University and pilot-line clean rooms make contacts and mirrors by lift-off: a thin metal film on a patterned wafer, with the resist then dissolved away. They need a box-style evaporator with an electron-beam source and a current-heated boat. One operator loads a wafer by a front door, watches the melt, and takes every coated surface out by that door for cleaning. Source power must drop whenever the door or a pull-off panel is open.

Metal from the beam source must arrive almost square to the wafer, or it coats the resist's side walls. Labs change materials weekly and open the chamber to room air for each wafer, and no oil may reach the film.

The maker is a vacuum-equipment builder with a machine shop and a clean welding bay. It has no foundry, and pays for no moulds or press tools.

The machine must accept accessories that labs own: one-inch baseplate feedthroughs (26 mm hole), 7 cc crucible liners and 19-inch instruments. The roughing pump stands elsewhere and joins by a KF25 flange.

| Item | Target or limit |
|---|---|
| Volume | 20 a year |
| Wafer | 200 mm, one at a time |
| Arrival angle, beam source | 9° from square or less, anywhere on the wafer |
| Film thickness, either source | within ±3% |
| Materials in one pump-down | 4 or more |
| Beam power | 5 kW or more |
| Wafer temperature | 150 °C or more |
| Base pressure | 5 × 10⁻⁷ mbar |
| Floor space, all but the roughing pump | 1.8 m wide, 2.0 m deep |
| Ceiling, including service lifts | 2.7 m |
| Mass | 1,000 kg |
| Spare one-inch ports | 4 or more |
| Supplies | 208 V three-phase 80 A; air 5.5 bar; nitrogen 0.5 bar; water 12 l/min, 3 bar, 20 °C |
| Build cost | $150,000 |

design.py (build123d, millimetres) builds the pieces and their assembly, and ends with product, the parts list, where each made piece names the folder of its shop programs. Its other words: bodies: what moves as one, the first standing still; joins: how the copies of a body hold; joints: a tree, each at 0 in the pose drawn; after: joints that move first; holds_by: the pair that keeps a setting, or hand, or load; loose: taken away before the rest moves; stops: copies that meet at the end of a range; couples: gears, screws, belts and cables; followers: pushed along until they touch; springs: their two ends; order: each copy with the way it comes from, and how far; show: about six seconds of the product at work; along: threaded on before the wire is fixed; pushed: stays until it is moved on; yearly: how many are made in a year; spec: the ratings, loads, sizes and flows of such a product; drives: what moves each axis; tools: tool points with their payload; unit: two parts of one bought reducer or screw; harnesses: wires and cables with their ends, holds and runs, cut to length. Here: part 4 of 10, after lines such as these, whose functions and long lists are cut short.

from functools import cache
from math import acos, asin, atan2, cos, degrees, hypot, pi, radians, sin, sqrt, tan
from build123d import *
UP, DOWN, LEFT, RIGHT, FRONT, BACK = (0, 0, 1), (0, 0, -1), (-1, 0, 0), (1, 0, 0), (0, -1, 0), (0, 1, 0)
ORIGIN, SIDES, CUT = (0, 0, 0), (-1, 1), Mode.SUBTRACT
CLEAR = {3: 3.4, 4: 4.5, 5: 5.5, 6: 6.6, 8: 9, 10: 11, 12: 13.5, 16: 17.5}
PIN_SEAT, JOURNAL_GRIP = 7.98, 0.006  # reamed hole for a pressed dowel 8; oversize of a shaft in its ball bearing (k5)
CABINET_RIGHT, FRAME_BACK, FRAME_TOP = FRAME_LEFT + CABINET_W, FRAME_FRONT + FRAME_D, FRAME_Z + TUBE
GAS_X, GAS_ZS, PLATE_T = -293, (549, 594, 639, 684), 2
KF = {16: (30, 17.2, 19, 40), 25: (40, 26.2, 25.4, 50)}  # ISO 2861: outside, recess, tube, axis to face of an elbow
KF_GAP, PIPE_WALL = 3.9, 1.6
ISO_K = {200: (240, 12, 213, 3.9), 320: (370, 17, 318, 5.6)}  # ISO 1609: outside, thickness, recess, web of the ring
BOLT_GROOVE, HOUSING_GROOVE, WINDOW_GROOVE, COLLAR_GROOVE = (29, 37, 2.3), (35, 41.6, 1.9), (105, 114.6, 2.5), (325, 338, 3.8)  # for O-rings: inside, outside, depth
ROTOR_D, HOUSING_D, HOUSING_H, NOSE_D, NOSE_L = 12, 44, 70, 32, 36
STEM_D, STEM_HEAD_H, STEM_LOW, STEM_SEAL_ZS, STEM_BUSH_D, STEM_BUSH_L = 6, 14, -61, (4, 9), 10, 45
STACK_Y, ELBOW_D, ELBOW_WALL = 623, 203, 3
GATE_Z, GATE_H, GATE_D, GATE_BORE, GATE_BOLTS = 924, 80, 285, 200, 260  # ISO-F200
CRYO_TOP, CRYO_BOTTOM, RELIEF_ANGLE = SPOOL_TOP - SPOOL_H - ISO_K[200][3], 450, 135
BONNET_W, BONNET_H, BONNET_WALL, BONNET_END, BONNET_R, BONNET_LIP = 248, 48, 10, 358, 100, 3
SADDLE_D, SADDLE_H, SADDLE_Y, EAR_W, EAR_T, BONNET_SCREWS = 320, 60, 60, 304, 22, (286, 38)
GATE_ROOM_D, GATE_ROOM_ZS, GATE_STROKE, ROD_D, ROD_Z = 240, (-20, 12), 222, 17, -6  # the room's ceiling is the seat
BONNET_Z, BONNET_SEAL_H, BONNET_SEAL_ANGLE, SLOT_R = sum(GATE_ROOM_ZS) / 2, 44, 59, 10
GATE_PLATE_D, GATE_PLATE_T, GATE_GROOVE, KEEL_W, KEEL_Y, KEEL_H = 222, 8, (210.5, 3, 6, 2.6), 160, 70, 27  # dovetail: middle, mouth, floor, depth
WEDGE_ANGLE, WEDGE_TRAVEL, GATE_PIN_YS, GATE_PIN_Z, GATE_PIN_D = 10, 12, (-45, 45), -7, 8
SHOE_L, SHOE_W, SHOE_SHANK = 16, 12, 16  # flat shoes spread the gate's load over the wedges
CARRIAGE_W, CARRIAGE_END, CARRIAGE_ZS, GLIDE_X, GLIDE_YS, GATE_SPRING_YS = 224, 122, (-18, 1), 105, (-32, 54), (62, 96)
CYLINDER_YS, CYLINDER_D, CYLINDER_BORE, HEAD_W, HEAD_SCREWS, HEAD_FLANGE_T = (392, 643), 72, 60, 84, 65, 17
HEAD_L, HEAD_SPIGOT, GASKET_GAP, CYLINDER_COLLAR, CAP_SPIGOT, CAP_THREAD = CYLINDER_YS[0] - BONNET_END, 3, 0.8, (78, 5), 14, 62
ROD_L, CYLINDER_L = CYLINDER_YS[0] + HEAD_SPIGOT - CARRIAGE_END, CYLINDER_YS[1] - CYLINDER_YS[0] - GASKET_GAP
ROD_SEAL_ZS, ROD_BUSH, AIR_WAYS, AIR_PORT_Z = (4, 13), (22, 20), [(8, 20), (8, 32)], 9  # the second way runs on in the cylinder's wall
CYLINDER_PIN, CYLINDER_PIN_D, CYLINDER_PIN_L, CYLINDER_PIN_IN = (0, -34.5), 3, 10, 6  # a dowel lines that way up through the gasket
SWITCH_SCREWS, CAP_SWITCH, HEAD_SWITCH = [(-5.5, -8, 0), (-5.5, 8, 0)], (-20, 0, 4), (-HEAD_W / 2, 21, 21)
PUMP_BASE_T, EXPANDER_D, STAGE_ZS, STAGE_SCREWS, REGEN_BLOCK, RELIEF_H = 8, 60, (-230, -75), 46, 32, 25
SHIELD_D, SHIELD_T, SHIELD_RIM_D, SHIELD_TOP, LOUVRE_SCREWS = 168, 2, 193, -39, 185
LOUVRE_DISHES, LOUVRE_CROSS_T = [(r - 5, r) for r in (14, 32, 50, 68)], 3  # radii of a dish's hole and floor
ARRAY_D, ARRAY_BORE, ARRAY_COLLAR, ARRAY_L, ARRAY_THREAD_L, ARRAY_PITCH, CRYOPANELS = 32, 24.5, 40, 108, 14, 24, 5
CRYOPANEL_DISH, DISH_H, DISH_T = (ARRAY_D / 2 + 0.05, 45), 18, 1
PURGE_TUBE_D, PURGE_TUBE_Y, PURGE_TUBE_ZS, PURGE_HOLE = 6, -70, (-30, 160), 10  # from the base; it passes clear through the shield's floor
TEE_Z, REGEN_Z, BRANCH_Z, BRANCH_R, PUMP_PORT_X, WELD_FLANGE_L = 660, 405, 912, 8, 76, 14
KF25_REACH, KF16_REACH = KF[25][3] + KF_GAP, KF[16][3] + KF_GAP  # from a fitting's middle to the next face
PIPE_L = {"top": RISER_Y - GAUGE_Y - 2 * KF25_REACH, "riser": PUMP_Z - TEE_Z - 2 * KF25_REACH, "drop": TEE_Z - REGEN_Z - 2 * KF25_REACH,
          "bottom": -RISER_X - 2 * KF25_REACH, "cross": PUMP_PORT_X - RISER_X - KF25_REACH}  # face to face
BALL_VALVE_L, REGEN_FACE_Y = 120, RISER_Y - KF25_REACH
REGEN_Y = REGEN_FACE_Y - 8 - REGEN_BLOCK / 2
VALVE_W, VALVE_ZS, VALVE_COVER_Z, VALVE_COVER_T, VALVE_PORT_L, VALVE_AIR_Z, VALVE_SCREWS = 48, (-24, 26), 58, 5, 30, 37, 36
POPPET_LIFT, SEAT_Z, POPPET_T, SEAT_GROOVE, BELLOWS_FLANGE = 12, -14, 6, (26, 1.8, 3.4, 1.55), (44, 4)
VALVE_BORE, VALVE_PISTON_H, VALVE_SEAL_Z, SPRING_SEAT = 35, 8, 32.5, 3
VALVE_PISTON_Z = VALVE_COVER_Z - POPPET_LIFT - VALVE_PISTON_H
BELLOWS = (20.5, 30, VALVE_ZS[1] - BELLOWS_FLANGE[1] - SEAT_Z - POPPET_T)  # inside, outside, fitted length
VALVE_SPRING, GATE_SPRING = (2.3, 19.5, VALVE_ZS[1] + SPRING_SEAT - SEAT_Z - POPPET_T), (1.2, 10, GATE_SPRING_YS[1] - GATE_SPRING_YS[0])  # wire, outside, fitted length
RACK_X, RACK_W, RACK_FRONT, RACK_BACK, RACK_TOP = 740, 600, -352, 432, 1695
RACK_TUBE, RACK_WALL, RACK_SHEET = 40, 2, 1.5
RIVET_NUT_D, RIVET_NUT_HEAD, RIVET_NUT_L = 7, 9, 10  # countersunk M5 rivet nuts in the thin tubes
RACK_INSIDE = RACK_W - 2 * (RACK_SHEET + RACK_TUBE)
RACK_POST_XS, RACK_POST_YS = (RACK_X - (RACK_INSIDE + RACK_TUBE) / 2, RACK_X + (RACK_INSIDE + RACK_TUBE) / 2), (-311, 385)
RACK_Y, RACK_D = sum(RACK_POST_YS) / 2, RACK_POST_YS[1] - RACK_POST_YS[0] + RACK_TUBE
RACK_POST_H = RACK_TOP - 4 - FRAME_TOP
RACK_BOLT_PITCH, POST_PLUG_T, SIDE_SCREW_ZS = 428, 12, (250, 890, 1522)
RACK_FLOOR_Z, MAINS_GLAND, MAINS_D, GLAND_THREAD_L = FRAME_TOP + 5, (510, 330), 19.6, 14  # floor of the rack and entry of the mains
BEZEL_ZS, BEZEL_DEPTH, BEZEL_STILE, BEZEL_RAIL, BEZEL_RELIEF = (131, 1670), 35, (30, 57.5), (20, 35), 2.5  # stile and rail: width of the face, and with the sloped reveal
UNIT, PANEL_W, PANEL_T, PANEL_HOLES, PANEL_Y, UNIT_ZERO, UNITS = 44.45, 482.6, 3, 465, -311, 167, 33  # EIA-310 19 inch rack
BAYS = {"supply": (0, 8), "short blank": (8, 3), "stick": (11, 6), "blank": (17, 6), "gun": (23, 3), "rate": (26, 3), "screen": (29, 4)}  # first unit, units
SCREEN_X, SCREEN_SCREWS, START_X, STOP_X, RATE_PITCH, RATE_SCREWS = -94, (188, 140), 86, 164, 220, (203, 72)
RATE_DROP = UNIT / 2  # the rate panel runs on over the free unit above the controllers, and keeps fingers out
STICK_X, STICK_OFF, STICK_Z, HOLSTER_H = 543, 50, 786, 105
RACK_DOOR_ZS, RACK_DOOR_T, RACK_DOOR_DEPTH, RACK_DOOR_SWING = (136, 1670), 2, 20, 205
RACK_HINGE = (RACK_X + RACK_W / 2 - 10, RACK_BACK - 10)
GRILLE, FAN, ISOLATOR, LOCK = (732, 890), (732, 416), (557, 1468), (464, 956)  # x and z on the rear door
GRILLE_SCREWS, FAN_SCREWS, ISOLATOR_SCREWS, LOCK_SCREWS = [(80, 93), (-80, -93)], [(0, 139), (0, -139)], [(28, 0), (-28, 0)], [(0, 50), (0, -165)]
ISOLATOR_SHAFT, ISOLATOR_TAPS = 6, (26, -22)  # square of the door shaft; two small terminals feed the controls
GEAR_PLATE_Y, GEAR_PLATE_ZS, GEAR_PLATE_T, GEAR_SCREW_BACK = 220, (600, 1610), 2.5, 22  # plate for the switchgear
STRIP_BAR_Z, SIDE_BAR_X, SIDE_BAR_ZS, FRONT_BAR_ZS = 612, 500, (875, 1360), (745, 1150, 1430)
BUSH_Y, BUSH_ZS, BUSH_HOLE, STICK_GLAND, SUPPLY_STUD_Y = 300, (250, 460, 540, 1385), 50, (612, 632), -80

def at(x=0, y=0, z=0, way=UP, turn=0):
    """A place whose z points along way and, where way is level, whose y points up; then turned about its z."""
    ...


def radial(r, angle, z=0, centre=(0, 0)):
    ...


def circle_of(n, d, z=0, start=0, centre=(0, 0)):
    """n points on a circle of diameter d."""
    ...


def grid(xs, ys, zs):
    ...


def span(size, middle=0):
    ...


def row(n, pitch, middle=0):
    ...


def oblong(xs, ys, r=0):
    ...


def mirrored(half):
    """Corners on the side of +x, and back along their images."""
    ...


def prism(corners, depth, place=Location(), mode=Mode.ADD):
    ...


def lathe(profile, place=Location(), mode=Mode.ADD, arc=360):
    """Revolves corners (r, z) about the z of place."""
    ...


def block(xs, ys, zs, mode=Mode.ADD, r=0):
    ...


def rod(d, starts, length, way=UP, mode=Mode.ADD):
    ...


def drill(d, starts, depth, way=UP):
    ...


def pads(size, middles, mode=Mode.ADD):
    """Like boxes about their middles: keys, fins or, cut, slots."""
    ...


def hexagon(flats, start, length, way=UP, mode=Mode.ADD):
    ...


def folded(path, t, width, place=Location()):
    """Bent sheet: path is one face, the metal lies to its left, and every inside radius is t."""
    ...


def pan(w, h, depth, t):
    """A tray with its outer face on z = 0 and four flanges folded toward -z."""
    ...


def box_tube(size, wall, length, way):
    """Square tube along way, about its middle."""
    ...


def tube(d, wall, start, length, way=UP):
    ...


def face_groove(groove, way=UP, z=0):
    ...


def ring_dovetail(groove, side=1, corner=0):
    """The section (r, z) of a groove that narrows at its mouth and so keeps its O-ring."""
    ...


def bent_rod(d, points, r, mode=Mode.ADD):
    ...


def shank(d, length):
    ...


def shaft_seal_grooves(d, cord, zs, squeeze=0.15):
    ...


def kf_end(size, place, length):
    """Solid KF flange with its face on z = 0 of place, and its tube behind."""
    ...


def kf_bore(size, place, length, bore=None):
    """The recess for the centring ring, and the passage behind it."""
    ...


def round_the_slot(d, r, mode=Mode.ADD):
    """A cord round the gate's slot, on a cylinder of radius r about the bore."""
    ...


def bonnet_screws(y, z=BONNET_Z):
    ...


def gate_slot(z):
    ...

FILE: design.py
def bonnet_plan(more):
    """The outline of the bonnet, grown by more at its sides."""
    return mirrored([(BONNET_W / 2 + more, SADDLE_Y + EAR_T), (BONNET_W / 2 + more, BONNET_END + min(more, 0), BONNET_R + min(more, 0))])


@cache
def make_bonnet_half():
    """Two are welded lip to lip on z = 0, and all round to the back of the bonnet flange."""
    with BuildPart() as piece:
        prism(bonnet_plan(0), BONNET_H / 2)
        fillet(piece.edges().group_by(Axis.Z)[-1].sort_by(Axis.Y)[1:], 7)
        prism(bonnet_plan(BONNET_LIP), BONNET_LIP)
        drill(SADDLE_D, ORIGIN, BONNET_H)
        prism(bonnet_plan(-BONNET_WALL), GATE_ROOM_ZS[1] - BONNET_Z, mode=CUT)
        block(span(24), (BONNET_END - BONNET_WALL, BONNET_END), (0, 12), CUT)  # for the rod
    return piece.part


@cache
def make_bonnet_flange():
    """A saddle in one piece, so that no seam crosses the O-ring; its face is finished after welding."""
    with BuildPart() as flange:
        with BuildSketch() as saddle:
            Circle(SADDLE_D / 2)
            with Locations((0, SADDLE_Y)):
                Rectangle(EAR_W, SADDLE_D, align=(Align.CENTER, Align.MIN), mode=Mode.INTERSECT)
                Rectangle(EAR_W, EAR_T + 6, align=(Align.CENTER, Align.MIN))
            Circle(GATE_D / 2, mode=CUT)
            fillet(saddle.vertices(), 6)
        extrude(amount=SADDLE_H / 2, both=True)
        prism(gate_slot(0), SADDLE_D, at(way=BACK), CUT)
        for d, y in ((CLEAR[8], SADDLE_Y), (14, SADDLE_Y + EAR_T)):
            drill(d, bonnet_screws(y, 0), EAR_T, BACK)
    return flange.part


@cache
def make_bonnet_seal():
    with BuildPart() as piece:
        round_the_slot(3, GATE_D / 2 - 1.15)
    return piece.part


@cache
def make_gate():
    """Its sealing face lies on z = 0. Four shoes in its keel ride in the carriage's wedge slots, and a pin stops it under the seat."""
    pin_z, seat = GATE_PIN_Z - GATE_ROOM_ZS[1], GATE_ROOM_ZS[1]
    with BuildPart() as piece:
        rod(GATE_PLATE_D, ORIGIN, KEEL_H, DOWN)
        block(span(KEEL_W), (-GATE_PLATE_D, KEEL_Y), (-KEEL_H, 0), Mode.INTERSECT, 8)
        rod(GATE_PLATE_D, ORIGIN, GATE_PLATE_T, DOWN)
        block(span(KEEL_W - 36), (-76, 58), (-KEEL_H, -10), CUT, 8)
        lathe(ring_dovetail(GATE_GROOVE, -1), mode=CUT)
        drill(GATE_GROOVE[2] + 0.2, (GATE_GROOVE[0] / 2, 0, 0), GATE_GROOVE[3], DOWN)  # lets the cutter in, and vents the groove
        drill(PIN_SEAT, grid([-KEEL_W / 2], GATE_PIN_YS, [pin_z]), KEEL_W, RIGHT)
        drill(PIN_SEAT, (0, 0, pin_z), GATE_PLATE_D / 2, FRONT)
        drill(13, (0, GATE_SPRING_YS[0], ROD_Z - seat), KEEL_Y - GATE_SPRING_YS[0], BACK)
    return piece.part


def make_wedge_shoe():
    """Its shank is pressed into the keel, through the slot that lines it up."""
    with BuildPart() as shoe:
        lathe([*shank(GATE_PIN_D, SHOE_SHANK), (0, 0)])
        block(span(SHOE_L), span(GATE_PIN_D), (0, SHOE_W), r=GATE_PIN_D / 2)
    return shoe.part


@cache
def make_gate_carriage():
    """A fork round the gate's keel. Over the last of its stroke the gate stands still, and the slots wedge it up onto its seat."""
    inner, outer, (low, top), slot = KEEL_W / 2 + 0.1, CARRIAGE_W / 2, CARRIAGE_ZS, GATE_PIN_D + 0.1
    with BuildPart() as piece:
        prism(mirrored([(inner, KEEL_Y + 2, 7), (inner, -70, 2), (93, -70, 3), (outer, -36, 3), (outer, CARRIAGE_END, 85)]), top - low, Pos(0, 0, low))
        for y in GATE_PIN_YS:
            prism(oblong((-WEDGE_TRAVEL - SHOE_L / 2, SHOE_L / 2), span(slot), slot / 2), CARRIAGE_W, at(-outer, y, GATE_PIN_Z, RIGHT, WEDGE_ANGLE), CUT)
        drill(5, grid(span(2 * GLIDE_X), GLIDE_YS, [low]), 5)
        drill(11, (0, GATE_SPRING_YS[1], ROD_Z), GATE_SPRING[2], FRONT)
        drill(10, (0, CARRIAGE_END, ROD_Z), 20, FRONT)
        drill(4, (0, CARRIAGE_END, ROD_Z), CARRIAGE_END - KEEL_Y, FRONT)  # vent
    return piece.part


@cache
def make_carriage_glide():
    drop = GATE_ROOM_ZS[0] - CARRIAGE_ZS[0]
    with BuildPart() as piece:
        lathe([(0, drop), (4.9, drop), (5.5, drop + 0.6), (5.5, 0), (2.53, 0), (2.53, 3), (2.2, 3.5), (0, 3.5)])
    return piece.part


@cache
def make_gate_rod():
    """From the carriage's rear face; a tommy bar turns it by the cross hole."""
    r, length = ROD_D / 2 - 0.02, ROD_L
    with BuildPart() as piece:
        lathe([*shank(10, 15)[:-1], (5, -2.5), (3.9, -2.5), (3.9, 0), (r - 0.8, 0), (r, 2), (r, length), (3.9, length), (3.9, length + 2.5), (5, length + 2.5), (5, length + 11), (4.4, length + 11.6), (0, length + 11.6)])
        drill(4, (-r, 0, 7), ROD_D, RIGHT)
    return piece.part


def head_screws(z):
    return grid(span(HEAD_SCREWS), span(HEAD_SCREWS), [z])


def head_switch():
    return at(*HEAD_SWITCH, LEFT, 180)


@cache
def make_gate_actuator_head():
    """Welded to the bonnet. Like the cylinder and its cap, it lies along z, about the piston rod."""
    top = HEAD_L + HEAD_SPIGOT
    with BuildPart() as piece:
        block(span(HEAD_W), span(HEAD_W), (0, HEAD_L), r=9)
        rod(CYLINDER_BORE - 0.1, ORIGIN, top)
        drill(ROD_D + 0.2, ORIGIN, top)
        drill(ROD_BUSH[0], (0, 0, top), ROD_BUSH[1], DOWN)
        shaft_seal_grooves(ROD_D, 2, ROD_SEAL_ZS, 0.2)
        drill(4, (0, -HEAD_W / 2, sum(ROD_SEAL_ZS) / 2), HEAD_W / 2, BACK)  # vents the gap between the air seal and the vacuum seal
        drill(CYLINDER_PIN_D - 0.02, (*CYLINDER_PIN, HEAD_L), CYLINDER_PIN_IN + 2, DOWN)
        drill(6, head_screws(HEAD_L), 14, DOWN)
        for x, y in AIR_WAYS:
            drill(5, (HEAD_W / 2, y, AIR_PORT_Z), 7, LEFT)
            drill(4, (x - 2, y, AIR_PORT_Z), HEAD_W, RIGHT)
            drill(3, (x, y, AIR_PORT_Z), top)
        drill(4, [tuple((head_switch() * Pos(*p)).position) for p in SWITCH_SCREWS], 10.5, RIGHT)
    return piece.part


@cache
def make_rod_bush():
    """Pressed in, its bore closes by 0.035 and leaves the rod 0.08 of play."""
    bore, r, length = ROD_D / 2 + 0.04, ROD_BUSH[0] / 2 + 0.02, ROD_BUSH[1]
    with BuildPart() as piece:
        lathe([(bore, 0), (r - 0.4, 0), (r, 1), (r, length), (bore + 0.5, length), (bore, length - 1)])
    return piece.part


@cache
def make_cylinder_gasket():
    with BuildPart() as piece:
        rod(CYLINDER_COLLAR[0], ORIGIN, 1)
        drill(CYLINDER_BORE, ORIGIN, 1)
        drill(CYLINDER_PIN_D + 0.2, (*CYLINDER_PIN, 0), 1)
        drill(2.5, (*AIR_WAYS[1], 0), 1)
    return piece.part


@cache
def make_gate_cylinder():
    """A drilling in its wall leads the air that shuts the gate to a groove behind the piston."""
    bore, r, thread, (collar, t) = CYLINDER_BORE / 2, CYLINDER_D / 2, CAP_THREAD / 2, CYLINDER_COLLAR
    length, floor = CYLINDER_L, CYLINDER_L - CAP_SPIGOT
    with BuildPart() as piece:
        lathe([(bore, 1), (bore + 0.4, 0), (collar / 2, 0), (collar / 2, t), (r, t), (r, length), (thread, length), (thread, length - 5.5), (thread + 0.2, length - 5.5),
               (thread + 0.2, length - 7.5), (bore, length - 7.5)])
        drill(CYLINDER_BORE + 6, (0, 0, floor), 3, DOWN)
        drill(CYLINDER_PIN_D + 0.2, (*CYLINDER_PIN, 0), 3.7)
        drill(2.5, (*AIR_WAYS[1], 0), floor - 0.5)
    return piece.part


@cache
def make_cylinder_flange():
    """Draws the cylinder's collar onto its gasket."""
    with BuildPart() as piece:
        block(span(HEAD_W), span(HEAD_W), (0, HEAD_FLANGE_T), r=9)
        drill(CYLINDER_D + 0.4, ORIGIN, HEAD_FLANGE_T)
        drill(CYLINDER_COLLAR[0] + 0.4, ORIGIN, GASKET_GAP + CYLINDER_COLLAR[1])
        drill(CLEAR[6], head_screws(0), HEAD_FLANGE_T)
        drill(11, head_screws(HEAD_FLANGE_T), 7, DOWN)
    return piece.part


def piston_groove(bore, z):
    """For an O-ring of cord 3 that is squeezed by a sixth."""
    lathe(oblong((bore / 2 - 2.5, bore / 2), span(4, z)), mode=CUT)


@cache
def make_gate_piston():
    """The step on its back carries the magnet that the end switches sense."""
    r = CYLINDER_BORE / 2 - 0.05
    with BuildPart() as piece:
        lathe([(5, 0), (16, 0), (16, 1), (r, 1), (r, 9), (19.95, 9), (19.95, 12), (5, 12)])
        piston_groove(CYLINDER_BORE, 5)
    return piece.part


@cache
def make_gate_cylinder_cap():
    r, spigot, thread = CYLINDER_D / 2, CYLINDER_BORE / 2 - 0.05, CAP_THREAD / 2
    x, _, z = CAP_SWITCH
    with BuildPart() as piece:
        lathe([(0, -CAP_SPIGOT), (spigot, -CAP_SPIGOT), (spigot, -7), (thread, -7), (thread, -2), (thread - 0.8, -2), (thread - 0.8, 0), (r, 0), (r, 20, 1.5), (0, 20)])
        piston_groove(CYLINDER_BORE, 3.5 - CAP_SPIGOT)
        block((-CYLINDER_D, x), span(40.4), (z, 20), CUT, 4)
        drill(4, [tuple(Vector(CAP_SWITCH) + Vector(p)) for p in SWITCH_SCREWS], 10.5, DOWN)
    return piece.part


@cache
def make_gate_switch():
    with BuildPart() as piece:
        block((-42, 0), span(30), (0, 16), r=2)
        block((-20, 0), span(40), (0, 16), r=4)
        drill(CLEAR[4], SWITCH_SCREWS, 16)
        drill(8, [(x, y, 8) for x, y, _ in SWITCH_SCREWS], 8)
    return piece.part


@cache
def make_air_fitting():
    with BuildPart() as piece:
        lathe([*shank(5, 4), (5, 0), (5, 15), (3.8, 15), (3.8, 17), (5, 17), (5, 18), (0, 18)])
        drill(6, (0, 0, 18), 14, DOWN)
        hexagon(2.5, (0, 0, -4), 8, mode=CUT)
    return piece.part


@cache
def make_cryopump_vessel():
    with BuildPart() as piece:
        tube(ELBOW_D, ELBOW_WALL, ORIGIN, CRYO_TOP - ISO_K[200][1] + 4 - CRYO_BOTTOM - PUMP_BASE_T)
        drill(14, (0, 0, RELIEF_H - PUMP_BASE_T), ELBOW_D, radial(1, RELIEF_ANGLE))
    return piece.part


@cache
def make_cryopump_base():
    with BuildPart() as piece:
        rod(ELBOW_D, ORIGIN, PUMP_BASE_T)
        drill(EXPANDER_D + 0.2, ORIGIN, PUMP_BASE_T)
        drill(22, (0, REGEN_Y - STACK_Y, 0), PUMP_BASE_T)
        drill(PURGE_TUBE_D + 0.1, (0, PURGE_TUBE_Y, 0), PUMP_BASE_T)
    return piece.part


@cache
def make_regeneration_elbow():
    """About the crossing of its two bores; a KF25 weld flange sits in its side."""
    half, top = REGEN_BLOCK / 2, CRYO_BOTTOM - REGEN_Z
    with BuildPart() as piece:
        block(span(REGEN_BLOCK), span(REGEN_BLOCK), (-20, top))
        drill(22, (0, 0, top), top + 11, DOWN)
        drill(20, ORIGIN, half, BACK)
        drill(28.1, (0, half, 0), WELD_FLANGE_L - 8, FRONT)
    return piece.part


@cache
def make_relief_valve():
    """Welded into the vessel, outside the shield; its poppet lets the purge, and the gas of a warming pump, out to the room by four ports."""
    branch = at(0, 0, 18, FRONT)
    with BuildPart() as valve:
        rod(13.9, (0, 0, -4), 10)
        hexagon(22, (0, 0, 6), 24)
        lathe([(0, 0), (10, 0), (10, 40, 2), (0, 40)], branch)
        drill(8, (0, 0, -4), 28)
        drill(7, (0, 0, 18), 20, FRONT)  # up to the poppet's seat
        for way in (RIGHT, UP):
            drill(5, Vector(0, -28, 18) - Vector(way) * 10, 20, way)
    return valve.part


@cache
def make_purge_tube():
    """Nitrogen leaves it inside the shield, rises over the cryopanels and the louvre, and falls outside the shield to the relief valve."""
    low, top = PURGE_TUBE_ZS
    with BuildPart() as piece:
        tube(PURGE_TUBE_D, 1, (0, 0, low), top - low)
    return piece.part


@cache
def make_cold_head():
    """Drive and two-stage expander; the collar of its cylinder is welded into the pump's base."""
    first, second = (CRYO_TOP + z - CRYO_BOTTOM for z in STAGE_ZS)
    r = EXPANDER_D / 2
    with BuildPart() as piece:
        block(span(116), (-58, 56), (-112, 0), r=8)
        prism(oblong(span(88), span(88), 16), 92, at(-58, 0, -60, LEFT))
        rod(9, grid([-150], span(64), span(64, -60)), 4, LEFT)
        rod(26, grid([-150], span(44), [-44]), 70, LEFT)
        for y in span(44):
            hexagon(30, (-180, y, -44), 26, LEFT)
        tube(18, 6.5, grid([-208], span(44), [-44]), 24, DOWN)
        rod(22, (58, 0, -60), 14, RIGHT)
        lathe([(0, 0), (r, 0), (r, PUMP_BASE_T), (26, PUMP_BASE_T), (26, first - 12), (r - 0.5, first - 12), (r - 0.5, first), (10.5, first), (10.5, second - 14), (12, second - 14), (12, second), (0, second)])
        drill(4, circle_of(4, STAGE_SCREWS, first, 45), 10.5, DOWN)
        drill(6, (0, 0, second), 11, DOWN)
    return piece.part


def shield_wall():
    """The inside of the radiation shield, from its floor to its rim."""
    top = SHIELD_TOP - STAGE_ZS[0] - SHIELD_T
    return [(16, 0), (SHIELD_D / 2, 0, 8), (SHIELD_D / 2, top, 2 * SHIELD_T), (SHIELD_RIM_D / 2, top)]


@cache
def make_radiation_shield():
    """At 65 to 80 K on the first stage, it keeps the vessel's heat off the cryopanels."""
    (hole, _), (r, _, corner), _, (rim, top) = inside = shield_wall()
    t = SHIELD_T
    with BuildPart() as piece:
        lathe([*inside, (rim, top - t), (r + t, top - t, t), (r + t, -t, corner + t), (hole, -t)])
        drill(CLEAR[4], circle_of(4, STAGE_SCREWS, 0, 45), t, DOWN)
        drill(PURGE_HOLE, (0, PURGE_TUBE_Y, 0), t, DOWN)
        drill(3, circle_of(4, LOUVRE_SCREWS, top), t, DOWN)
    return piece.part


@cache
def make_louvre_cross():
    with BuildPart() as piece:
        with BuildSketch():
            Circle(LOUVRE_DISHES[0][1] + 4)
            for turn in (0, 90):
                RectangleRounded(SHIELD_RIM_D, 12, 3, rotation=turn)
        extrude(amount=LOUVRE_CROSS_T)
        drill(CLEAR[3], circle_of(4, LOUVRE_SCREWS), LOUVRE_CROSS_T)
    return piece.part


@cache
def make_array_sleeve():
    """It hangs on the second stage, at 10 to 20 K, whose face lies on z = 0. A nut draws panels and spacers up to its collar."""
    r = ARRAY_D / 2
    with BuildPart() as piece:
        lathe([(CLEAR[6] / 2, 0), (ARRAY_BORE / 2, 0), (ARRAY_BORE / 2, -ARRAY_L), (r - 1, -ARRAY_L), (r, 1 - ARRAY_L), (r, 0),
               (ARRAY_COLLAR / 2, 0), (ARRAY_COLLAR / 2, 4), (CLEAR[6] / 2, 4)])
    return piece.part


def dish_wall(hole, floor):
    return [(hole, 0), (floor, 0, 3), (floor + DISH_H, DISH_H)]


def dish(hole, floor):
    """A cone of 45 degrees on a flat floor, whose inside lies on z = 0."""
    _, (*_, corner), rim = inside = dish_wall(hole, floor)
    lathe([*inside, radial(DISH_T, -45, 0, rim)[:2], (floor + DISH_T * tan(pi / 8), -DISH_T, corner + DISH_T), (hole, -DISH_T)])


@cache
def make_cryopanel():
    """Air freezes on its back; charcoal in its hollow takes up hydrogen, helium and neon."""
    with BuildPart() as piece:
        dish(*CRYOPANEL_DISH)
    return piece.part


@cache
def make_panel_spacer():
    with BuildPart() as piece:
        lathe(oblong((CRYOPANEL_DISH[0], ARRAY_COLLAR / 2), (0, ARRAY_PITCH - DISH_T)))
    return piece.part


@cache
def make_louvre_ring(k):
    """Water freezes on the rings, which overlap so that no heat shines past them."""
    with BuildPart() as piece:
        dish(*LOUVRE_DISHES[k])
    return piece.part


def valve_ports():
    """The seat's port lies toward -z, the side port toward +x."""
    return [at(0, 0, -KF[25][3], DOWN), at(KF[25][3], 0, 0, RIGHT)]


def valve_screws(z):
    return grid(span(VALVE_SCREWS), span(VALVE_SCREWS), [z])


@cache
def make_angle_valve_body():
    top = VALVE_ZS[1]
    with BuildPart() as piece:
        block(span(VALVE_W), span(VALVE_W), VALVE_ZS, r=5)
        drill(33, (0, 0, SEAT_Z), top - SEAT_Z)
        drill(BELLOWS_FLANGE[0] + 0.1, (0, 0, top), BELLOWS_FLANGE[1], DOWN)
        for way in (DOWN, RIGHT):
            drill(21, ORIGIN, VALVE_W, way)
            drill(KF[25][2] + 0.1, tuple(Vector(way) * (KF[25][3] - VALVE_PORT_L)), VALVE_PORT_L, way)
        drill(4, valve_screws(top), 18, DOWN)
    return piece.part


@cache
def make_valve_port():
    with BuildPart() as piece:
        kf_end(25, at(), VALVE_PORT_L)
        kf_bore(25, at(), VALVE_PORT_L)
    return piece.part


@cache
def make_poppet():
    """Disc, spring guide and stem; its face lies on z = 0."""
    r, neck = STEM_D / 2 - 0.02, VALVE_PISTON_Z - SEAT_Z
    with BuildPart() as piece:
        lathe([(0, 0), (15.5, 0), (15.5, POPPET_T), (7, POPPET_T), (7, 23), (6, 24), (r, 24), (r, neck), (1.9, neck), (1.9, neck + 2), (2.5, neck + 2), (2.5, neck + 7.3), (2.3, neck + 7.5), (0, neck + 7.5)])
        lathe(ring_dovetail(SEAT_GROOVE, corner=0.55), mode=CUT)
    return piece.part


@cache
def make_bellows_flange():
    d, t = BELLOWS_FLANGE
    with BuildPart() as piece:
        tube(d, (d - BELLOWS[0]) / 2, ORIGIN, t)
        face_groove(HOUSING_GROOVE)
    return piece.part


@cache
def make_valve_cylinder():
    """Air under the piston opens the valve against its spring."""
    low = VALVE_ZS[1]
    with BuildPart() as piece:
        block(span(VALVE_W), span(VALVE_W), (low, VALVE_COVER_Z), r=5)
        drill(VALVE_BORE, (0, 0, VALVE_PISTON_Z - 2), VALVE_W)
        drill(STEM_D + 0.1, (0, 0, low), VALVE_W)
        drill(BELLOWS[0], (0, 0, low), SPRING_SEAT)
        shaft_seal_grooves(STEM_D, 1.5, [VALVE_SEAL_Z])
        drill(2, (0, 0, low + 1.9), VALVE_W / 2, FRONT)  # vents the bellows
        drill(5, (0, VALVE_W / 2, VALVE_AIR_Z), 10, FRONT)
        drill(CLEAR[4], valve_screws(low), VALVE_W)
    return piece.part


@cache
def make_valve_piston():
    r = VALVE_BORE / 2 - 0.05
    with BuildPart() as piece:
        lathe([(2.5, 0), (7, 0), (7, 1), (r, 1), (r, VALVE_PISTON_H), (2.5, VALVE_PISTON_H)])
        piston_groove(VALVE_BORE, 4.5)
    return piece.part


@cache
def make_valve_cover():
    with BuildPart() as piece:
        block(span(VALVE_W), span(VALVE_W), (0, VALVE_COVER_T), r=5)
        drill(7, ORIGIN, VALVE_COVER_T)  # vent
        drill(CLEAR[4], valve_screws(0), VALVE_COVER_T)
        drill(8, valve_screws(2), VALVE_COVER_T)
    return piece.part


@cache
def make_pipe_flange():
    """KF25 weld flange with a socket for the tube."""
    d, recess, pipe, _ = KF[25]
    with BuildPart() as piece:
        lathe([(recess / 2, 0), (d / 2, 0), (d / 2, -3), (14, -3 - (d / 2 - 14) * tan(radians(15))), (14, -WELD_FLANGE_L), (pipe / 2 + 0.05, -WELD_FLANGE_L), (pipe / 2 + 0.05, -8),
               (pipe / 2 - PIPE_WALL, -8), (pipe / 2 - PIPE_WALL, -2.5), (recess / 2, -2.5)])
    return piece.part


def roughing_pipe(name):
    """About the face of its first flange."""
    tube(KF[25][2], PIPE_WALL, (0, 0, 8), PIPE_L[name] - 16)


@cache
def make_top_pipe():
    with BuildPart() as piece:
        roughing_pipe("top")
    return piece.part


@cache
def make_riser_pipe():
    with BuildPart() as piece:
        roughing_pipe("riser")
        drill(KF[16][2], (0, 0, BRANCH_Z - TEE_Z - KF25_REACH), 20, BACK)
    return piece.part


@cache
def make_drop_pipe():
    with BuildPart() as piece:
        roughing_pipe("drop")
    return piece.part


@cache
def make_bottom_pipe():
    with BuildPart() as piece:
        roughing_pipe("bottom")
    return piece.part


@cache
def make_cross_pipe():
    with BuildPart() as piece:
        roughing_pipe("cross")
    return piece.part


@cache
def make_kf25_elbow():
    """Its ports lie toward -z and +x."""
    _, _, pipe, reach = KF[25]
    path = [(0, 0, 4 - reach), ORIGIN, (reach - 4, 0, 0)]
    ports = (at(0, 0, -reach, DOWN), at(reach, 0, 0, RIGHT))
    with BuildPart() as piece:
        bent_rod(pipe, path, 36)
        for port in ports:
            kf_end(25, port, 6)
            kf_bore(25, port, 6)
        bent_rod(pipe - 2 * PIPE_WALL, path, 36, CUT)
    return piece.part


@cache
def make_kf_tee(size):
    reach = KF[size][3]
    ports = [at(*(Vector(way) * reach), way) for way in (UP, DOWN, RIGHT)]
    with BuildPart() as piece:
        rod(KF[size][2] + 1, (0, 0, -15), 30)
        for port in ports:
            kf_end(size, port, reach)
        for port, less in zip(ports, (0, 0, 0.6)):
            kf_bore(size, port, reach, KF[size][2] - 2 * PIPE_WALL - less)
    return piece.part


@cache
def make_kf_blank(size):
    with BuildPart() as piece:
        kf_end(size, at(), 5.5)
        kf_bore(size, at(), 2.5)
    return piece.part


@cache
def make_kf_ring(size):
    d, recess, _, _ = KF[size]
    lip, half = recess / 2 - 0.1, KF_GAP / 2
    with BuildPart() as piece:
        lathe([(lip - 1, -half - 2), (lip - 0.5, -half - 2), (lip, -half), (d / 2 - 1, -half, 1.5), (d / 2 - 1, half, 1.5), (lip, half), (lip - 0.5, half + 2), (lip - 1, half + 2)])
    return piece.part


def clamp_half(size, ear):
    """Half of a hinged KF clamp, on the +y side: hinge toward -x, an ear for the screw toward +x."""
    r, bore = KF[size][0] / 2, KF[size][0] / 2 - 4
    flank = lambda radius: 3 + KF_GAP / 2 + (r - radius) * tan(radians(15))
    lathe([(bore, 8), (r + 7, 8, 3), (r + 7, -8, 3), (bore, -8), (bore, -flank(bore)), (r + 2.2, -flank(r + 2.2)), (r + 2.2, flank(r + 2.2)), (bore, flank(bore))], arc=180)
    block((-r - 13, -r - 4), (0, 10), span(12), r=3)
    block((r + 4, r + 19), (2, ear), span(14), r=1.5)


@cache
def make_clamp_jaw(size):
    with BuildPart() as piece:
        clamp_half(size, 11)
    return piece.part


@cache
def make_clamp_screw_jaw(size):
    """The half that carries the swing bolt and its wing nut."""
    x = KF[size][0] / 2 + 12
    with BuildPart() as piece:
        clamp_half(size, 10)
        rod(5, (x, -2, 0), 30, BACK)
        rod(11, (x, 10, 0), 10, BACK)
        prism([(-5, 13), (5, 13), (14, 24, 2), (12, 33, 3), (4, 23), (-4, 23), (-12, 33, 3), (-14, 24, 2)], 3, Pos(x - 1.5, 0, 0) * Rot(0, 90, 0))
    return piece.part


@cache
def make_ion_gauge():
    """Like the other gauges, about the face of its flange, with its body toward -z."""
    with BuildPart() as piece:
        kf_end(25, at(), 14)
        rod(34, (0, 0, -14), 27, DOWN)
        kf_bore(25, at(), 30)
        block(span(56), span(56), (-143, -41), r=6)
        pads((2, 4, 80), grid(row(5, 8), span(56), [-92]), CUT)
        pads((1.6, 1, 92), grid(span(56), [8], [-92]), CUT)
        for z in span(92, -92):  # seams of the end caps
            block(span(56), span(56), span(1, z), CUT)
            block(span(54), span(54), span(1, z), r=5)
        block(span(32), span(14, -5), (-186, -143), r=3)
    return piece.part


@cache
def make_vacuum_switch():
    with BuildPart() as piece:
        kf_end(16, at(), 9)
        rod(9, (0, 0, -9), 50, DOWN)
        hexagon(19, (0, 0, -28), 20, DOWN)
        lathe([(0, -58), (13, -58), (13, -84), (9, -84), (9, -92), (0, -92)])
        kf_bore(16, at(), 40, 4)
    return piece.part


@cache
def make_vent_valve():
    with BuildPart() as piece:
        kf_end(16, at(), 9)
        rod(8, (0, 0, -9), 112, DOWN)
        for z in (-20, -92):
            hexagon(17, (0, 0, z), 16, DOWN)
        block(span(28), span(28), (-74, -46), r=2)
        lathe([(0, 14), (11, 14), (11, 36), (21, 38), (21, 72, 3), (0, 72)], at(0, 0, -60, BACK))
        tube(10, 3, (0, 56, -40), 18)
        kf_bore(16, at(), 121, 4.5)
        drill(8.1, (0, -5, -60), 45, BACK)
    return piece.part


@cache
def make_vent_valve_stem():
    with BuildPart() as piece:
        rod(8, (0, -5, -60), 37, BACK)
    return piece.part

@cache
def make_foreline_gauge():
    with BuildPart() as piece:
        kf_end(16, at(), 9)
        lathe([(0, -9), (6, -9), (6, -20), (10.5, -20), (10.5, -86, 2), (0, -86)])
        kf_bore(16, at(), 30, 8)
    return piece.part


@cache
def make_ball_valve():
    ports = [at(0, 0, side * BALL_VALVE_L / 2, (0, 0, side)) for side in SIDES]
    with BuildPart() as piece:
        hexagon(25, (0, 0, -30), 60)
        rod(31, (0, 0, -14), 28)
        rod(14, ORIGIN, 24, LEFT)
        for port in ports:
            kf_end(16, port, 32)
            kf_bore(16, port, BALL_VALVE_L / 2, 12)
        Sphere(10.1, mode=CUT)
        drill(7.1, ORIGIN, 24, LEFT)
    return piece.part


@cache
def make_ball_valve_lever():
    with BuildPart() as piece:
        Sphere(10)
        rod(7, ORIGIN, 32, LEFT)
        prism([(-25, -8), (-25, 14), (-38, 28), (-44, 100, 2), (-51, 100, 2), (-44, 26), (-28, 12), (-28, -8)], 14, at(0, 7, 0, FRONT))
        drill(12, (0, 0, -10), 20)
    return piece.part


@cache
def make_pirani_gauge():
    with BuildPart() as piece:
        kf_end(16, at(), 9)
        rod(25, (0, 0, -9), 34, DOWN)
        block(span(56), span(50), (-76, -43), r=8)
        block(span(16), (-31, -25), (-70, -56))
        kf_bore(16, at(), 30, 10)
    return piece.part


# ---------------------------------------------------------------- Control rack


def rivet_holes(starts, way):
    r, head = RIVET_NUT_D / 2, RIVET_NUT_HEAD / 2
    for start in starts:
        lathe([(0, 0), (head, 0), (r, head - r), (r, RACK_WALL), (0, RACK_WALL)], at(*start, way), CUT)


@cache
def make_rivet_nut():
    """As bought: the setting tool crimps its shank in the wall."""
    r, head = RIVET_NUT_D / 2, RIVET_NUT_HEAD / 2
    with BuildPart() as piece:
        lathe([(2.5, 0), (head, 0), (r, r - head), (r, -RIVET_NUT_L), (2.5, -RIVET_NUT_L)])
    return piece.part


@cache
def make_rack_post():
    with BuildPart() as piece:
        box_tube(RACK_TUBE, RACK_WALL, RACK_POST_H, UP)
        rivet_holes([(-RACK_TUBE / 2, 0, z - FRAME_TOP - RACK_POST_H / 2) for z in SIDE_SCREW_ZS], RIGHT)
    return piece.part


@cache
def make_rack_cross_rail():
    with BuildPart() as piece:
        box_tube(RACK_TUBE, RACK_WALL, RACK_INSIDE, RIGHT)
        drill(CLEAR[6], grid(span(RACK_BOLT_PITCH), [0], [-RACK_TUBE / 2]), RACK_WALL)
        drill(13, grid(span(RACK_BOLT_PITCH), [0], [RACK_TUBE / 2]), RACK_WALL, DOWN)
    return piece.part


def side_rail_holes():
    """For the rivet nuts of the switchgear plate: mouth and way."""
    return [((side * RACK_TUBE / 2, GEAR_PLATE_Y - GEAR_SCREW_BACK - RACK_Y, 0), (-side, 0, 0)) for side in SIDES]


@cache
def make_rack_side_rail():
    with BuildPart() as piece:
        box_tube(RACK_TUBE, RACK_WALL, RACK_D - 2 * RACK_TUBE, BACK)
        for mouth, way in side_rail_holes():
            rivet_holes([mouth], way)
    return piece.part


@cache
def make_post_plug():
    """Closes a post's top, and takes a bolt of the lid or a lifting eye."""
    inside = RACK_TUBE - 2 * RACK_WALL - 0.1
    with BuildPart() as piece:
        block(span(inside), span(inside), (0, POST_PLUG_T), r=3)
        drill(12, ORIGIN, POST_PLUG_T)
    return piece.part


@cache
def make_rack_lid_screw():
    with BuildPart() as piece:
        lathe([*shank(12, 20), (13, 0), (13, 1.8), (8, 3.5), (0, 3.5)])  # DIN 6921
        hexagon(16, ORIGIN, 11.5)
    return piece.part


@cache
def make_rack_floor():
    """Closes the rack from below, between its bottom rails."""
    with BuildPart() as piece:
        block(span(RACK_INSIDE), span(RACK_D - 2 * RACK_TUBE), (0, PLATE_T), r=2)
        drill(NOSE_D + 0.5, (MAINS_GLAND[0] - RACK_X, MAINS_GLAND[1] - RACK_Y, 0), PLATE_T)
    return piece.part


@cache
def make_mains_gland():
    with BuildPart() as piece:
        lathe([(0, -GLAND_THREAD_L), (NOSE_D / 2, -GLAND_THREAD_L), (NOSE_D / 2, 0), (17, 0), (17, 32, 6), (0, 32)])  # EN 62444, M32 x 1.5
        hexagon(36, ORIGIN, 6)
        hexagon(36, (0, 0, 12), 12)
        drill(MAINS_D, (0, 0, -GLAND_THREAD_L), GLAND_THREAD_L + 32)
    return piece.part


@cache
def make_rack_shelf():
    """The gun supply slides in on it."""
    height, length = UNIT_ZERO + 2 - FRAME_TOP - RACK_TUBE, RACK_D - RACK_TUBE
    with BuildPart() as piece:
        folded([(200, 0), (200, height), (-200, height), (-200, 0)], 2, length, at(0, length / 2, 0, FRONT))
    return piece.part


@cache
def make_panel_rail():
    """About its outer corner at half height; two tapped holes a unit."""
    height = UNITS * UNIT
    with BuildPart() as piece:
        folded([(0, 20), (0, 0), (RACK_INSIDE / 2 - 225, 0)], 2.5, height, Pos(0, 0, -height / 2))
        drill(5, [((RACK_INSIDE - PANEL_HOLES) / 2, 0, z) for middle in row(UNITS, UNIT) for z in span(31.75, middle)], 2.5, BACK)
    return piece.part


def bezel_section(own, other, back, outside, length):
    """Along z, about its outer front edge: a return, the face, and a sloped reveal that is mitred against the other section's."""
    face, reach = own
    slope = Vector(reach - face, BEZEL_DEPTH)
    reveal = Location(Plane((face, 0, 0), x_dir=slope, z_dir=slope.cross(Vector(UP)))) * Pos(0, 0, -2 * RACK_SHEET)
    bend = 2 * RACK_SHEET / BEZEL_DEPTH  # the mitre starts past the bend
    front, rear = (outside / 2 - other[0] - share * (other[1] - other[0]) for share in (bend, 1))
    folded([(0, back), (0, 0), (face, 0), (reach, BEZEL_DEPTH)], RACK_SHEET, length, Pos(0, 0, -length / 2))
    for side in SIDES:
        block((face - BEZEL_RELIEF, reach), (0, BEZEL_DEPTH + RACK_SHEET), (side * front, side * length / 2), CUT)
        prism([(bend * slope.length, side * front), (slope.length, side * rear), (slope.length, side * front)], 3 * RACK_SHEET, reveal, CUT)


@cache
def make_bezel_stile():
    height = BEZEL_ZS[1] - BEZEL_ZS[0]
    with BuildPart() as piece:
        bezel_section(BEZEL_STILE, BEZEL_RAIL, 18, height, height)
    return piece.part


@cache
def make_bezel_rail():
    """Sill and head; the return is welded to the rack's cross rail."""
    with BuildPart() as piece:
        bezel_section(BEZEL_RAIL, BEZEL_STILE, RACK_POST_YS[0] - RACK_TUBE / 2 - RACK_FRONT, RACK_W, RACK_W - 2 * (BEZEL_STILE[0] - BEZEL_RELIEF))
    return piece.part


def rack_side():
    """Outer face on x = 0; the flanges wrap the posts."""
    half, (low, high) = RACK_D / 2 + RACK_SHEET, (RACK_DOOR_ZS[0] + 4, RACK_DOOR_ZS[1] - 2)
    folded([(14, half), (0, half), (0, -half), (14, -half)], RACK_SHEET, high - low, Pos(0, 0, low))
    block((0, RACK_SHEET), span(RACK_D - 8), (FRAME_TOP + 3, BEZEL_ZS[1]))
    drill(CLEAR[5], grid([0], span(RACK_D - RACK_TUBE), SIDE_SCREW_ZS), RACK_SHEET, RIGHT)


@cache
def make_left_rack_side():
    with BuildPart() as piece:
        rack_side()
        drill(BUSH_HOLE, grid([0], [BUSH_Y - RACK_Y], BUSH_ZS), RACK_SHEET, RIGHT)
    return piece.part


@cache
def make_right_rack_side():
    with BuildPart() as piece:
        rack_side()
    return piece.part


@cache
def make_grommet(hole, bore, t):
    lip = 0.56 * hole
    with BuildPart() as piece:
        lathe([(bore / 2, -2, 1), (lip, -2, 1), (lip, 0), (hole / 2, 0), (hole / 2, t), (lip, t), (lip, t + 2, 1), (bore / 2, t + 2, 1)])
    return piece.part


@cache
def make_rack_lid():
    with BuildPart() as piece:
        pan(RACK_W, RACK_BACK - RACK_FRONT, 17, RACK_SHEET)
        drill(CLEAR[12], grid(span(RACK_INSIDE + RACK_TUBE), span(RACK_D - RACK_TUBE, RACK_Y - (RACK_FRONT + RACK_BACK) / 2), [0]), RACK_SHEET, DOWN)
    return piece.part


def bay(name):
    """The middle of a panel's back face, on the rails."""
    first, units = BAYS[name]
    return at(RACK_X, PANEL_Y, UNIT_ZERO + (first + units / 2) * UNIT, FRONT)


def panel_screws(name, z=0):
    units = BAYS[name][1]
    return grid(span(PANEL_HOLES), span(units * UNIT - (76.2 if units > 2 else 12.7)), [z])


def rack_panel(name):
    block(span(PANEL_W), span(BAYS[name][1] * UNIT - 0.8), (0, PANEL_T), r=1)
    drill(6, panel_screws(name), PANEL_T)


@cache
def make_short_blank_panel():
    with BuildPart() as piece:
        rack_panel("short blank")
        drill(13, (STICK_GLAND[0] - RACK_X, STICK_GLAND[1] - bay("short blank").position.Z, 0), PANEL_T)
    return piece.part


@cache
def make_blank_panel():
    with BuildPart() as piece:
        rack_panel("blank")
    return piece.part


@cache
def make_stick_panel():
    with BuildPart() as piece:
        rack_panel("stick")
        drill(CLEAR[4], grid([STICK_X - RACK_X], span(70, STICK_Z - HOLSTER_H / 2 - bay("stick").position.Z), [0]), PANEL_T)
    return piece.part


@cache
def make_screen_panel():
    with BuildPart() as piece:
        rack_panel("screen")
        block(span(174, SCREEN_X), span(132), (0, PANEL_T), CUT, r=2)
        drill(CLEAR[4], grid(span(SCREEN_SCREWS[0], SCREEN_X), span(SCREEN_SCREWS[1]), [0]), PANEL_T)
        drill(22.5, grid((START_X, STOP_X), [0], [0]), PANEL_T)
    return piece.part


@cache
def make_touchscreen():
    with BuildPart() as piece:
        block(span(202), span(158), (0, 10), r=5)
        block(span(172), span(130), (-50, 0), r=3)
        block(span(118), span(92), (7, 10), CUT)
        drill(4, grid(span(SCREEN_SCREWS[0]), span(SCREEN_SCREWS[1]), [0]), 8.5)
    return piece.part


@cache
def make_display(w, h):
    with BuildPart() as piece:
        block(span(w), span(h), (0, 1))
    return piece.part


@cache
def make_start_button():
    with BuildPart() as piece:
        lathe([(0, -45), (11, -45), (11, 0), (15, 0), (15, 7), (12, 9), (12, 12, 1), (0, 12)])
    return piece.part


@cache
def make_stop_button_base():
    with BuildPart() as piece:
        lathe([(0, -45), (11, -45), (11, 0), (31, 0), (31, 1.5), (15, 1.5), (15, 14), (0, 14)])
    return piece.part


@cache
def make_emergency_stop_button():
    with BuildPart() as piece:
        lathe([(0, 14), (10, 14), (10, 23), (20, 25), (20, 36, 6), (0, 38)])
    return piece.part


def rate_screws(x=0, z=0):
    return grid(span(RATE_SCREWS[0], x), span(RATE_SCREWS[1]), [z])


@cache
def make_rate_panel():
    with BuildPart() as piece:
        rack_panel("rate")
        for x in span(RATE_PITCH):
            block(span(190, x), span(72, -RATE_DROP), (0, PANEL_T), CUT, r=1)
            drill(4, [(u, v - RATE_DROP, 0) for u, v, _ in rate_screws(x)], PANEL_T)
    return piece.part


@cache
def make_rate_controller():
    with BuildPart() as piece:
        block(span(214), span(86), (0, 6), r=2)
        block(span(188), span(70), (-200, 0), r=2)
        block(span(132, -12), span(42, 4), (4, 6), CUT)
        pads((7, 7, 2), grid(row(3, 12, 76), row(5, 12), [6]) + grid(row(6, 15, -22), [-28], [6]) + grid([-90], row(4, 15, -3), [6]))
        rod(18, (42, -28, 6), 1.5)
        drill(CLEAR[4], rate_screws(), 6)
    return piece.part


def bow_handles(length, y=0):
    for x in span(424):
        bent_rod(9, [(x, y - length / 2, 1), (x, y - length / 2, 40), (x, y + length / 2, 40), (x, y + length / 2, 1)], 13)


@cache
def make_gun_controller():
    """Emission, pocket and sweep modules in one case."""
    with BuildPart() as piece:
        rack_panel("gun")
        block(span(430), span(124), (-330, 0))
        for xs in ((-204, -32), (-26, 56), (62, 196)):
            block(xs, span(112), (PANEL_T, PANEL_T + 2), r=3)
        rod(15, [(x, y, PANEL_T) for x, y in ((-143, -24), (-108, -6), (-108, -37), (-46, 26), (-46, -6), (-46, -37))], 17)
        rod(12, grid(row(3, 36, 128), span(46, 5), [PANEL_T]), 15)
        rod(6, (-80, 18, PANEL_T), 30)
        pads((44, 13, 3), grid([14], (8, 29), [PANEL_T + 2]) + [(-168, 20, PANEL_T + 2)])
        bow_handles(102)
    return piece.part


@cache
def make_gun_supply():
    height = BAYS["supply"][1] * UNIT
    with BuildPart() as piece:
        rack_panel("supply")
        block(span(430), span(height - 4), (-560, 0))
        pads((4, 140, 4), grid(row(26, 10, 60), [45], [PANEL_T]), CUT)  # air inlet
        block((-138, -84), (-128, -68), (PANEL_T, PANEL_T + 4), r=2)  # three-pole breaker
        pads((46, 9, 12), [(-111, -98, PANEL_T + 9)])
        rod(15, grid((-190, -165), [-104], [PANEL_T]), 9)  # fuses
        rod(6, grid([-186], row(4, 16, 92), [PANEL_T]), 3)  # lamps
        rod(7, grid(row(4, 127), span(326), [PANEL_T]) + grid((-60, 86, 160), [-38], [PANEL_T]), 2)
        rod(6, (STICK_GLAND[0] - RACK_X, height / 2 - 2, PANEL_Y - SUPPLY_STUD_Y), 12, BACK)  # earth stud
        bow_handles(150, 48)
    return piece.part


@cache
def make_stick_holster():
    """About the stick's axis at its top face."""
    with BuildPart() as piece:
        rod(64, ORIGIN, HOLSTER_H, DOWN)
        block(span(30), (0, STICK_OFF), (-HOLSTER_H, 0))
        drill(31, ORIGIN, HOLSTER_H, DOWN)
        block(span(22), (-40, 0), (-HOLSTER_H, 0), CUT)
        drill(4, grid([0], [STICK_OFF], span(70, -HOLSTER_H / 2)), 12, FRONT)
    return piece.part


@cache
def make_earthing_stick():
    with BuildPart() as piece:
        lathe([(0, -127), (15, -127), (15, 82), (17, 82), (17, 108, 4), (0, 108)])
    return piece.part


@cache
def make_stick_tip():
    with BuildPart() as piece:
        lathe([(0, -268), (3, -268, 2), (3, -208), (6, -208), (6, -188), (14, -184), (14, -127), (0, -127)])
    return piece.part


def on_door(spot, offset=(0, 0), depth=0):
    """A place on the outside of the rack's door; offset as seen from behind."""
    return at(spot[0] - offset[0], RACK_BACK + depth, spot[1] + offset[1], BACK)


@cache
def make_rack_door():
    height = RACK_DOOR_ZS[1] - RACK_DOOR_ZS[0]
    grille, fan, isolator, lock = (Vector(RACK_X - x, z - sum(RACK_DOOR_ZS) / 2) for x, z in (GRILLE, FAN, ISOLATOR, LOCK))
    with BuildPart() as piece:
        pan(RACK_W, height, RACK_DOOR_DEPTH, RACK_DOOR_T)
        pads((18, 10, RACK_DOOR_DEPTH), grid([13 - RACK_W / 2], span(height + 2), [-RACK_DOOR_DEPTH / 2]), CUT)  # for the hinge bushes
        block(span(170, grille.X), span(170, grille.Y), (-RACK_DOOR_T, 0), CUT, r=2)
        block(span(172, fan.X), span(252, fan.Y), (-RACK_DOOR_T, 0), CUT, r=2)
        drill(32, tuple(isolator), RACK_DOOR_T, DOWN)
        drill(16, tuple(lock), RACK_DOOR_T, DOWN)
        for centre, screws, d in ((grille, GRILLE_SCREWS, 4), (fan, FAN_SCREWS, 4), (isolator, ISOLATOR_SCREWS, CLEAR[4]), (lock, LOCK_SCREWS, CLEAR[4])):
            drill(d, [tuple(centre + Vector(p)) for p in screws], RACK_DOOR_T, DOWN)
    return piece.part


@cache
def make_rack_hinge_bush():
    with BuildPart() as piece:
        tube(16, 3.9, ORIGIN, 30)
    return piece.part


@cache
def make_rack_hinge_plate():
    back = RACK_POST_YS[1] + RACK_TUBE / 2 - RACK_HINGE[1]
    with BuildPart() as piece:
        prism([(-24, back), (9, back), (9, 9, 8), (-24, 9, 4)], 6)
        drill(PIN_SEAT, ORIGIN, 6)
    return piece.part


@cache
def make_outlet_grille():
    with BuildPart() as piece:
        block(span(204), span(204), (0, 6))
        chamfer(piece.edges().group_by(Axis.Z)[-1], 3)
        for y in row(13, 13):
            prism([(y - 1, 0), (y + 6, 0), (y + 3, 6), (y - 6, 6)], 166, at(-83, 0, 0, RIGHT), CUT)
        drill(CLEAR[4], [(*p, 0) for p in GRILLE_SCREWS], 6)
    return piece.part


@cache
def make_filter_fan():
    with BuildPart() as piece:
        block(span(196), span(296), (0, 14), r=3)
        pads((186, 4.5, 16), grid([0], row(29, 9), [14]), CUT)
        block(span(170), span(250), (-20, 0), r=3)
        tube(160, 5, (0, 0, -75), 55)
        drill(150, (0, 0, -20), 27)
        rod(60, (0, 0, -75), 45)
        pads((156, 8, 4), [at(0, 0, -73, turn=a) for a in (45, 135)])
        drill(CLEAR[4], [(*p, 0) for p in FAN_SCREWS], 14)
        drill(9, [(*p, 6) for p in FAN_SCREWS], 8)
    return piece.part


@cache
def make_isolator_bezel():
    with BuildPart() as piece:
        lathe([(14, 0), (43, 0), (43, 12, 4), (14, 12)])
        drill(4, [(*p, 0) for p in ISOLATOR_SCREWS], 9)
    return piece.part


@cache
def make_isolator_handle():
    with BuildPart() as piece:
        lathe([(0, -14), (13.9, -14), (13.9, 12), (30, 12), (27, 34, 6), (0, 38)])
        prism([(24, 20), (20, 50, 6), (-151, 48, 3), (-151, 34, 3), (-100, 33), (-95, 38), (-30, 36), (-24, 20)], 16, at(-8, 0, 0, RIGHT))
        block(span(ISOLATOR_SHAFT + 0.4), span(ISOLATOR_SHAFT + 0.4), (-14, 2), CUT)
        lathe([(0, -14), (7.5, -14), (4.6, -11), (0, -11)], mode=CUT)  # a funnel finds the shaft as the door shuts
    return piece.part


@cache
def make_lock_plate():
    with BuildPart() as piece:
        block(span(37), (-197, 67), (0, 18), r=5)
        block(span(40), (-146, 17), (9, 18), CUT)
        rod(19, (0, -180, 18), 2)
        drill(12, ORIGIN, 9)
        drill(4, [(*p, 0) for p in LOCK_SCREWS], 9)
    return piece.part


@cache
def make_lock_lever():
    with BuildPart() as piece:
        rod(30, (0, 0, 9), 13)
        block(span(24), (-143, 0), (9.5, 22), r=3)
        rod(11.8, (0, 0, -12), 21)
        block(span(8), span(8), (-15, -12))
        drill(6, (0, 0, -15), 12)
    return piece.part


@cache
def make_lock_cam():
    with BuildPart() as piece:
        block(span(18), (-32, 9), (0, 3), r=5)
        block(span(8.1), span(8.1), (0, 3), CUT)
    return piece.part


@cache
def make_lock_keeper():
    """Angle on the rear post; the cam turns in behind it."""
    with BuildPart() as piece:
        folded([(0, 0), (18.2, 0), (18.2, 20)], 3, 12, at(-8.5, 0, 0, RIGHT))
    return piece.part


def on_plate(x, z, depth=0):
    return at(x, GEAR_PLATE_Y + depth, z, BACK)


LACING_BARS = [on_plate(RACK_X, STRIP_BAR_Z), *[on_plate(SIDE_BAR_X, z) * Rot(0, 0, 90) for z in SIDE_BAR_ZS], *[at(RACK_X, GEAR_PLATE_Y - GEAR_PLATE_T, z, FRONT) for z in FRONT_BAR_ZS]]
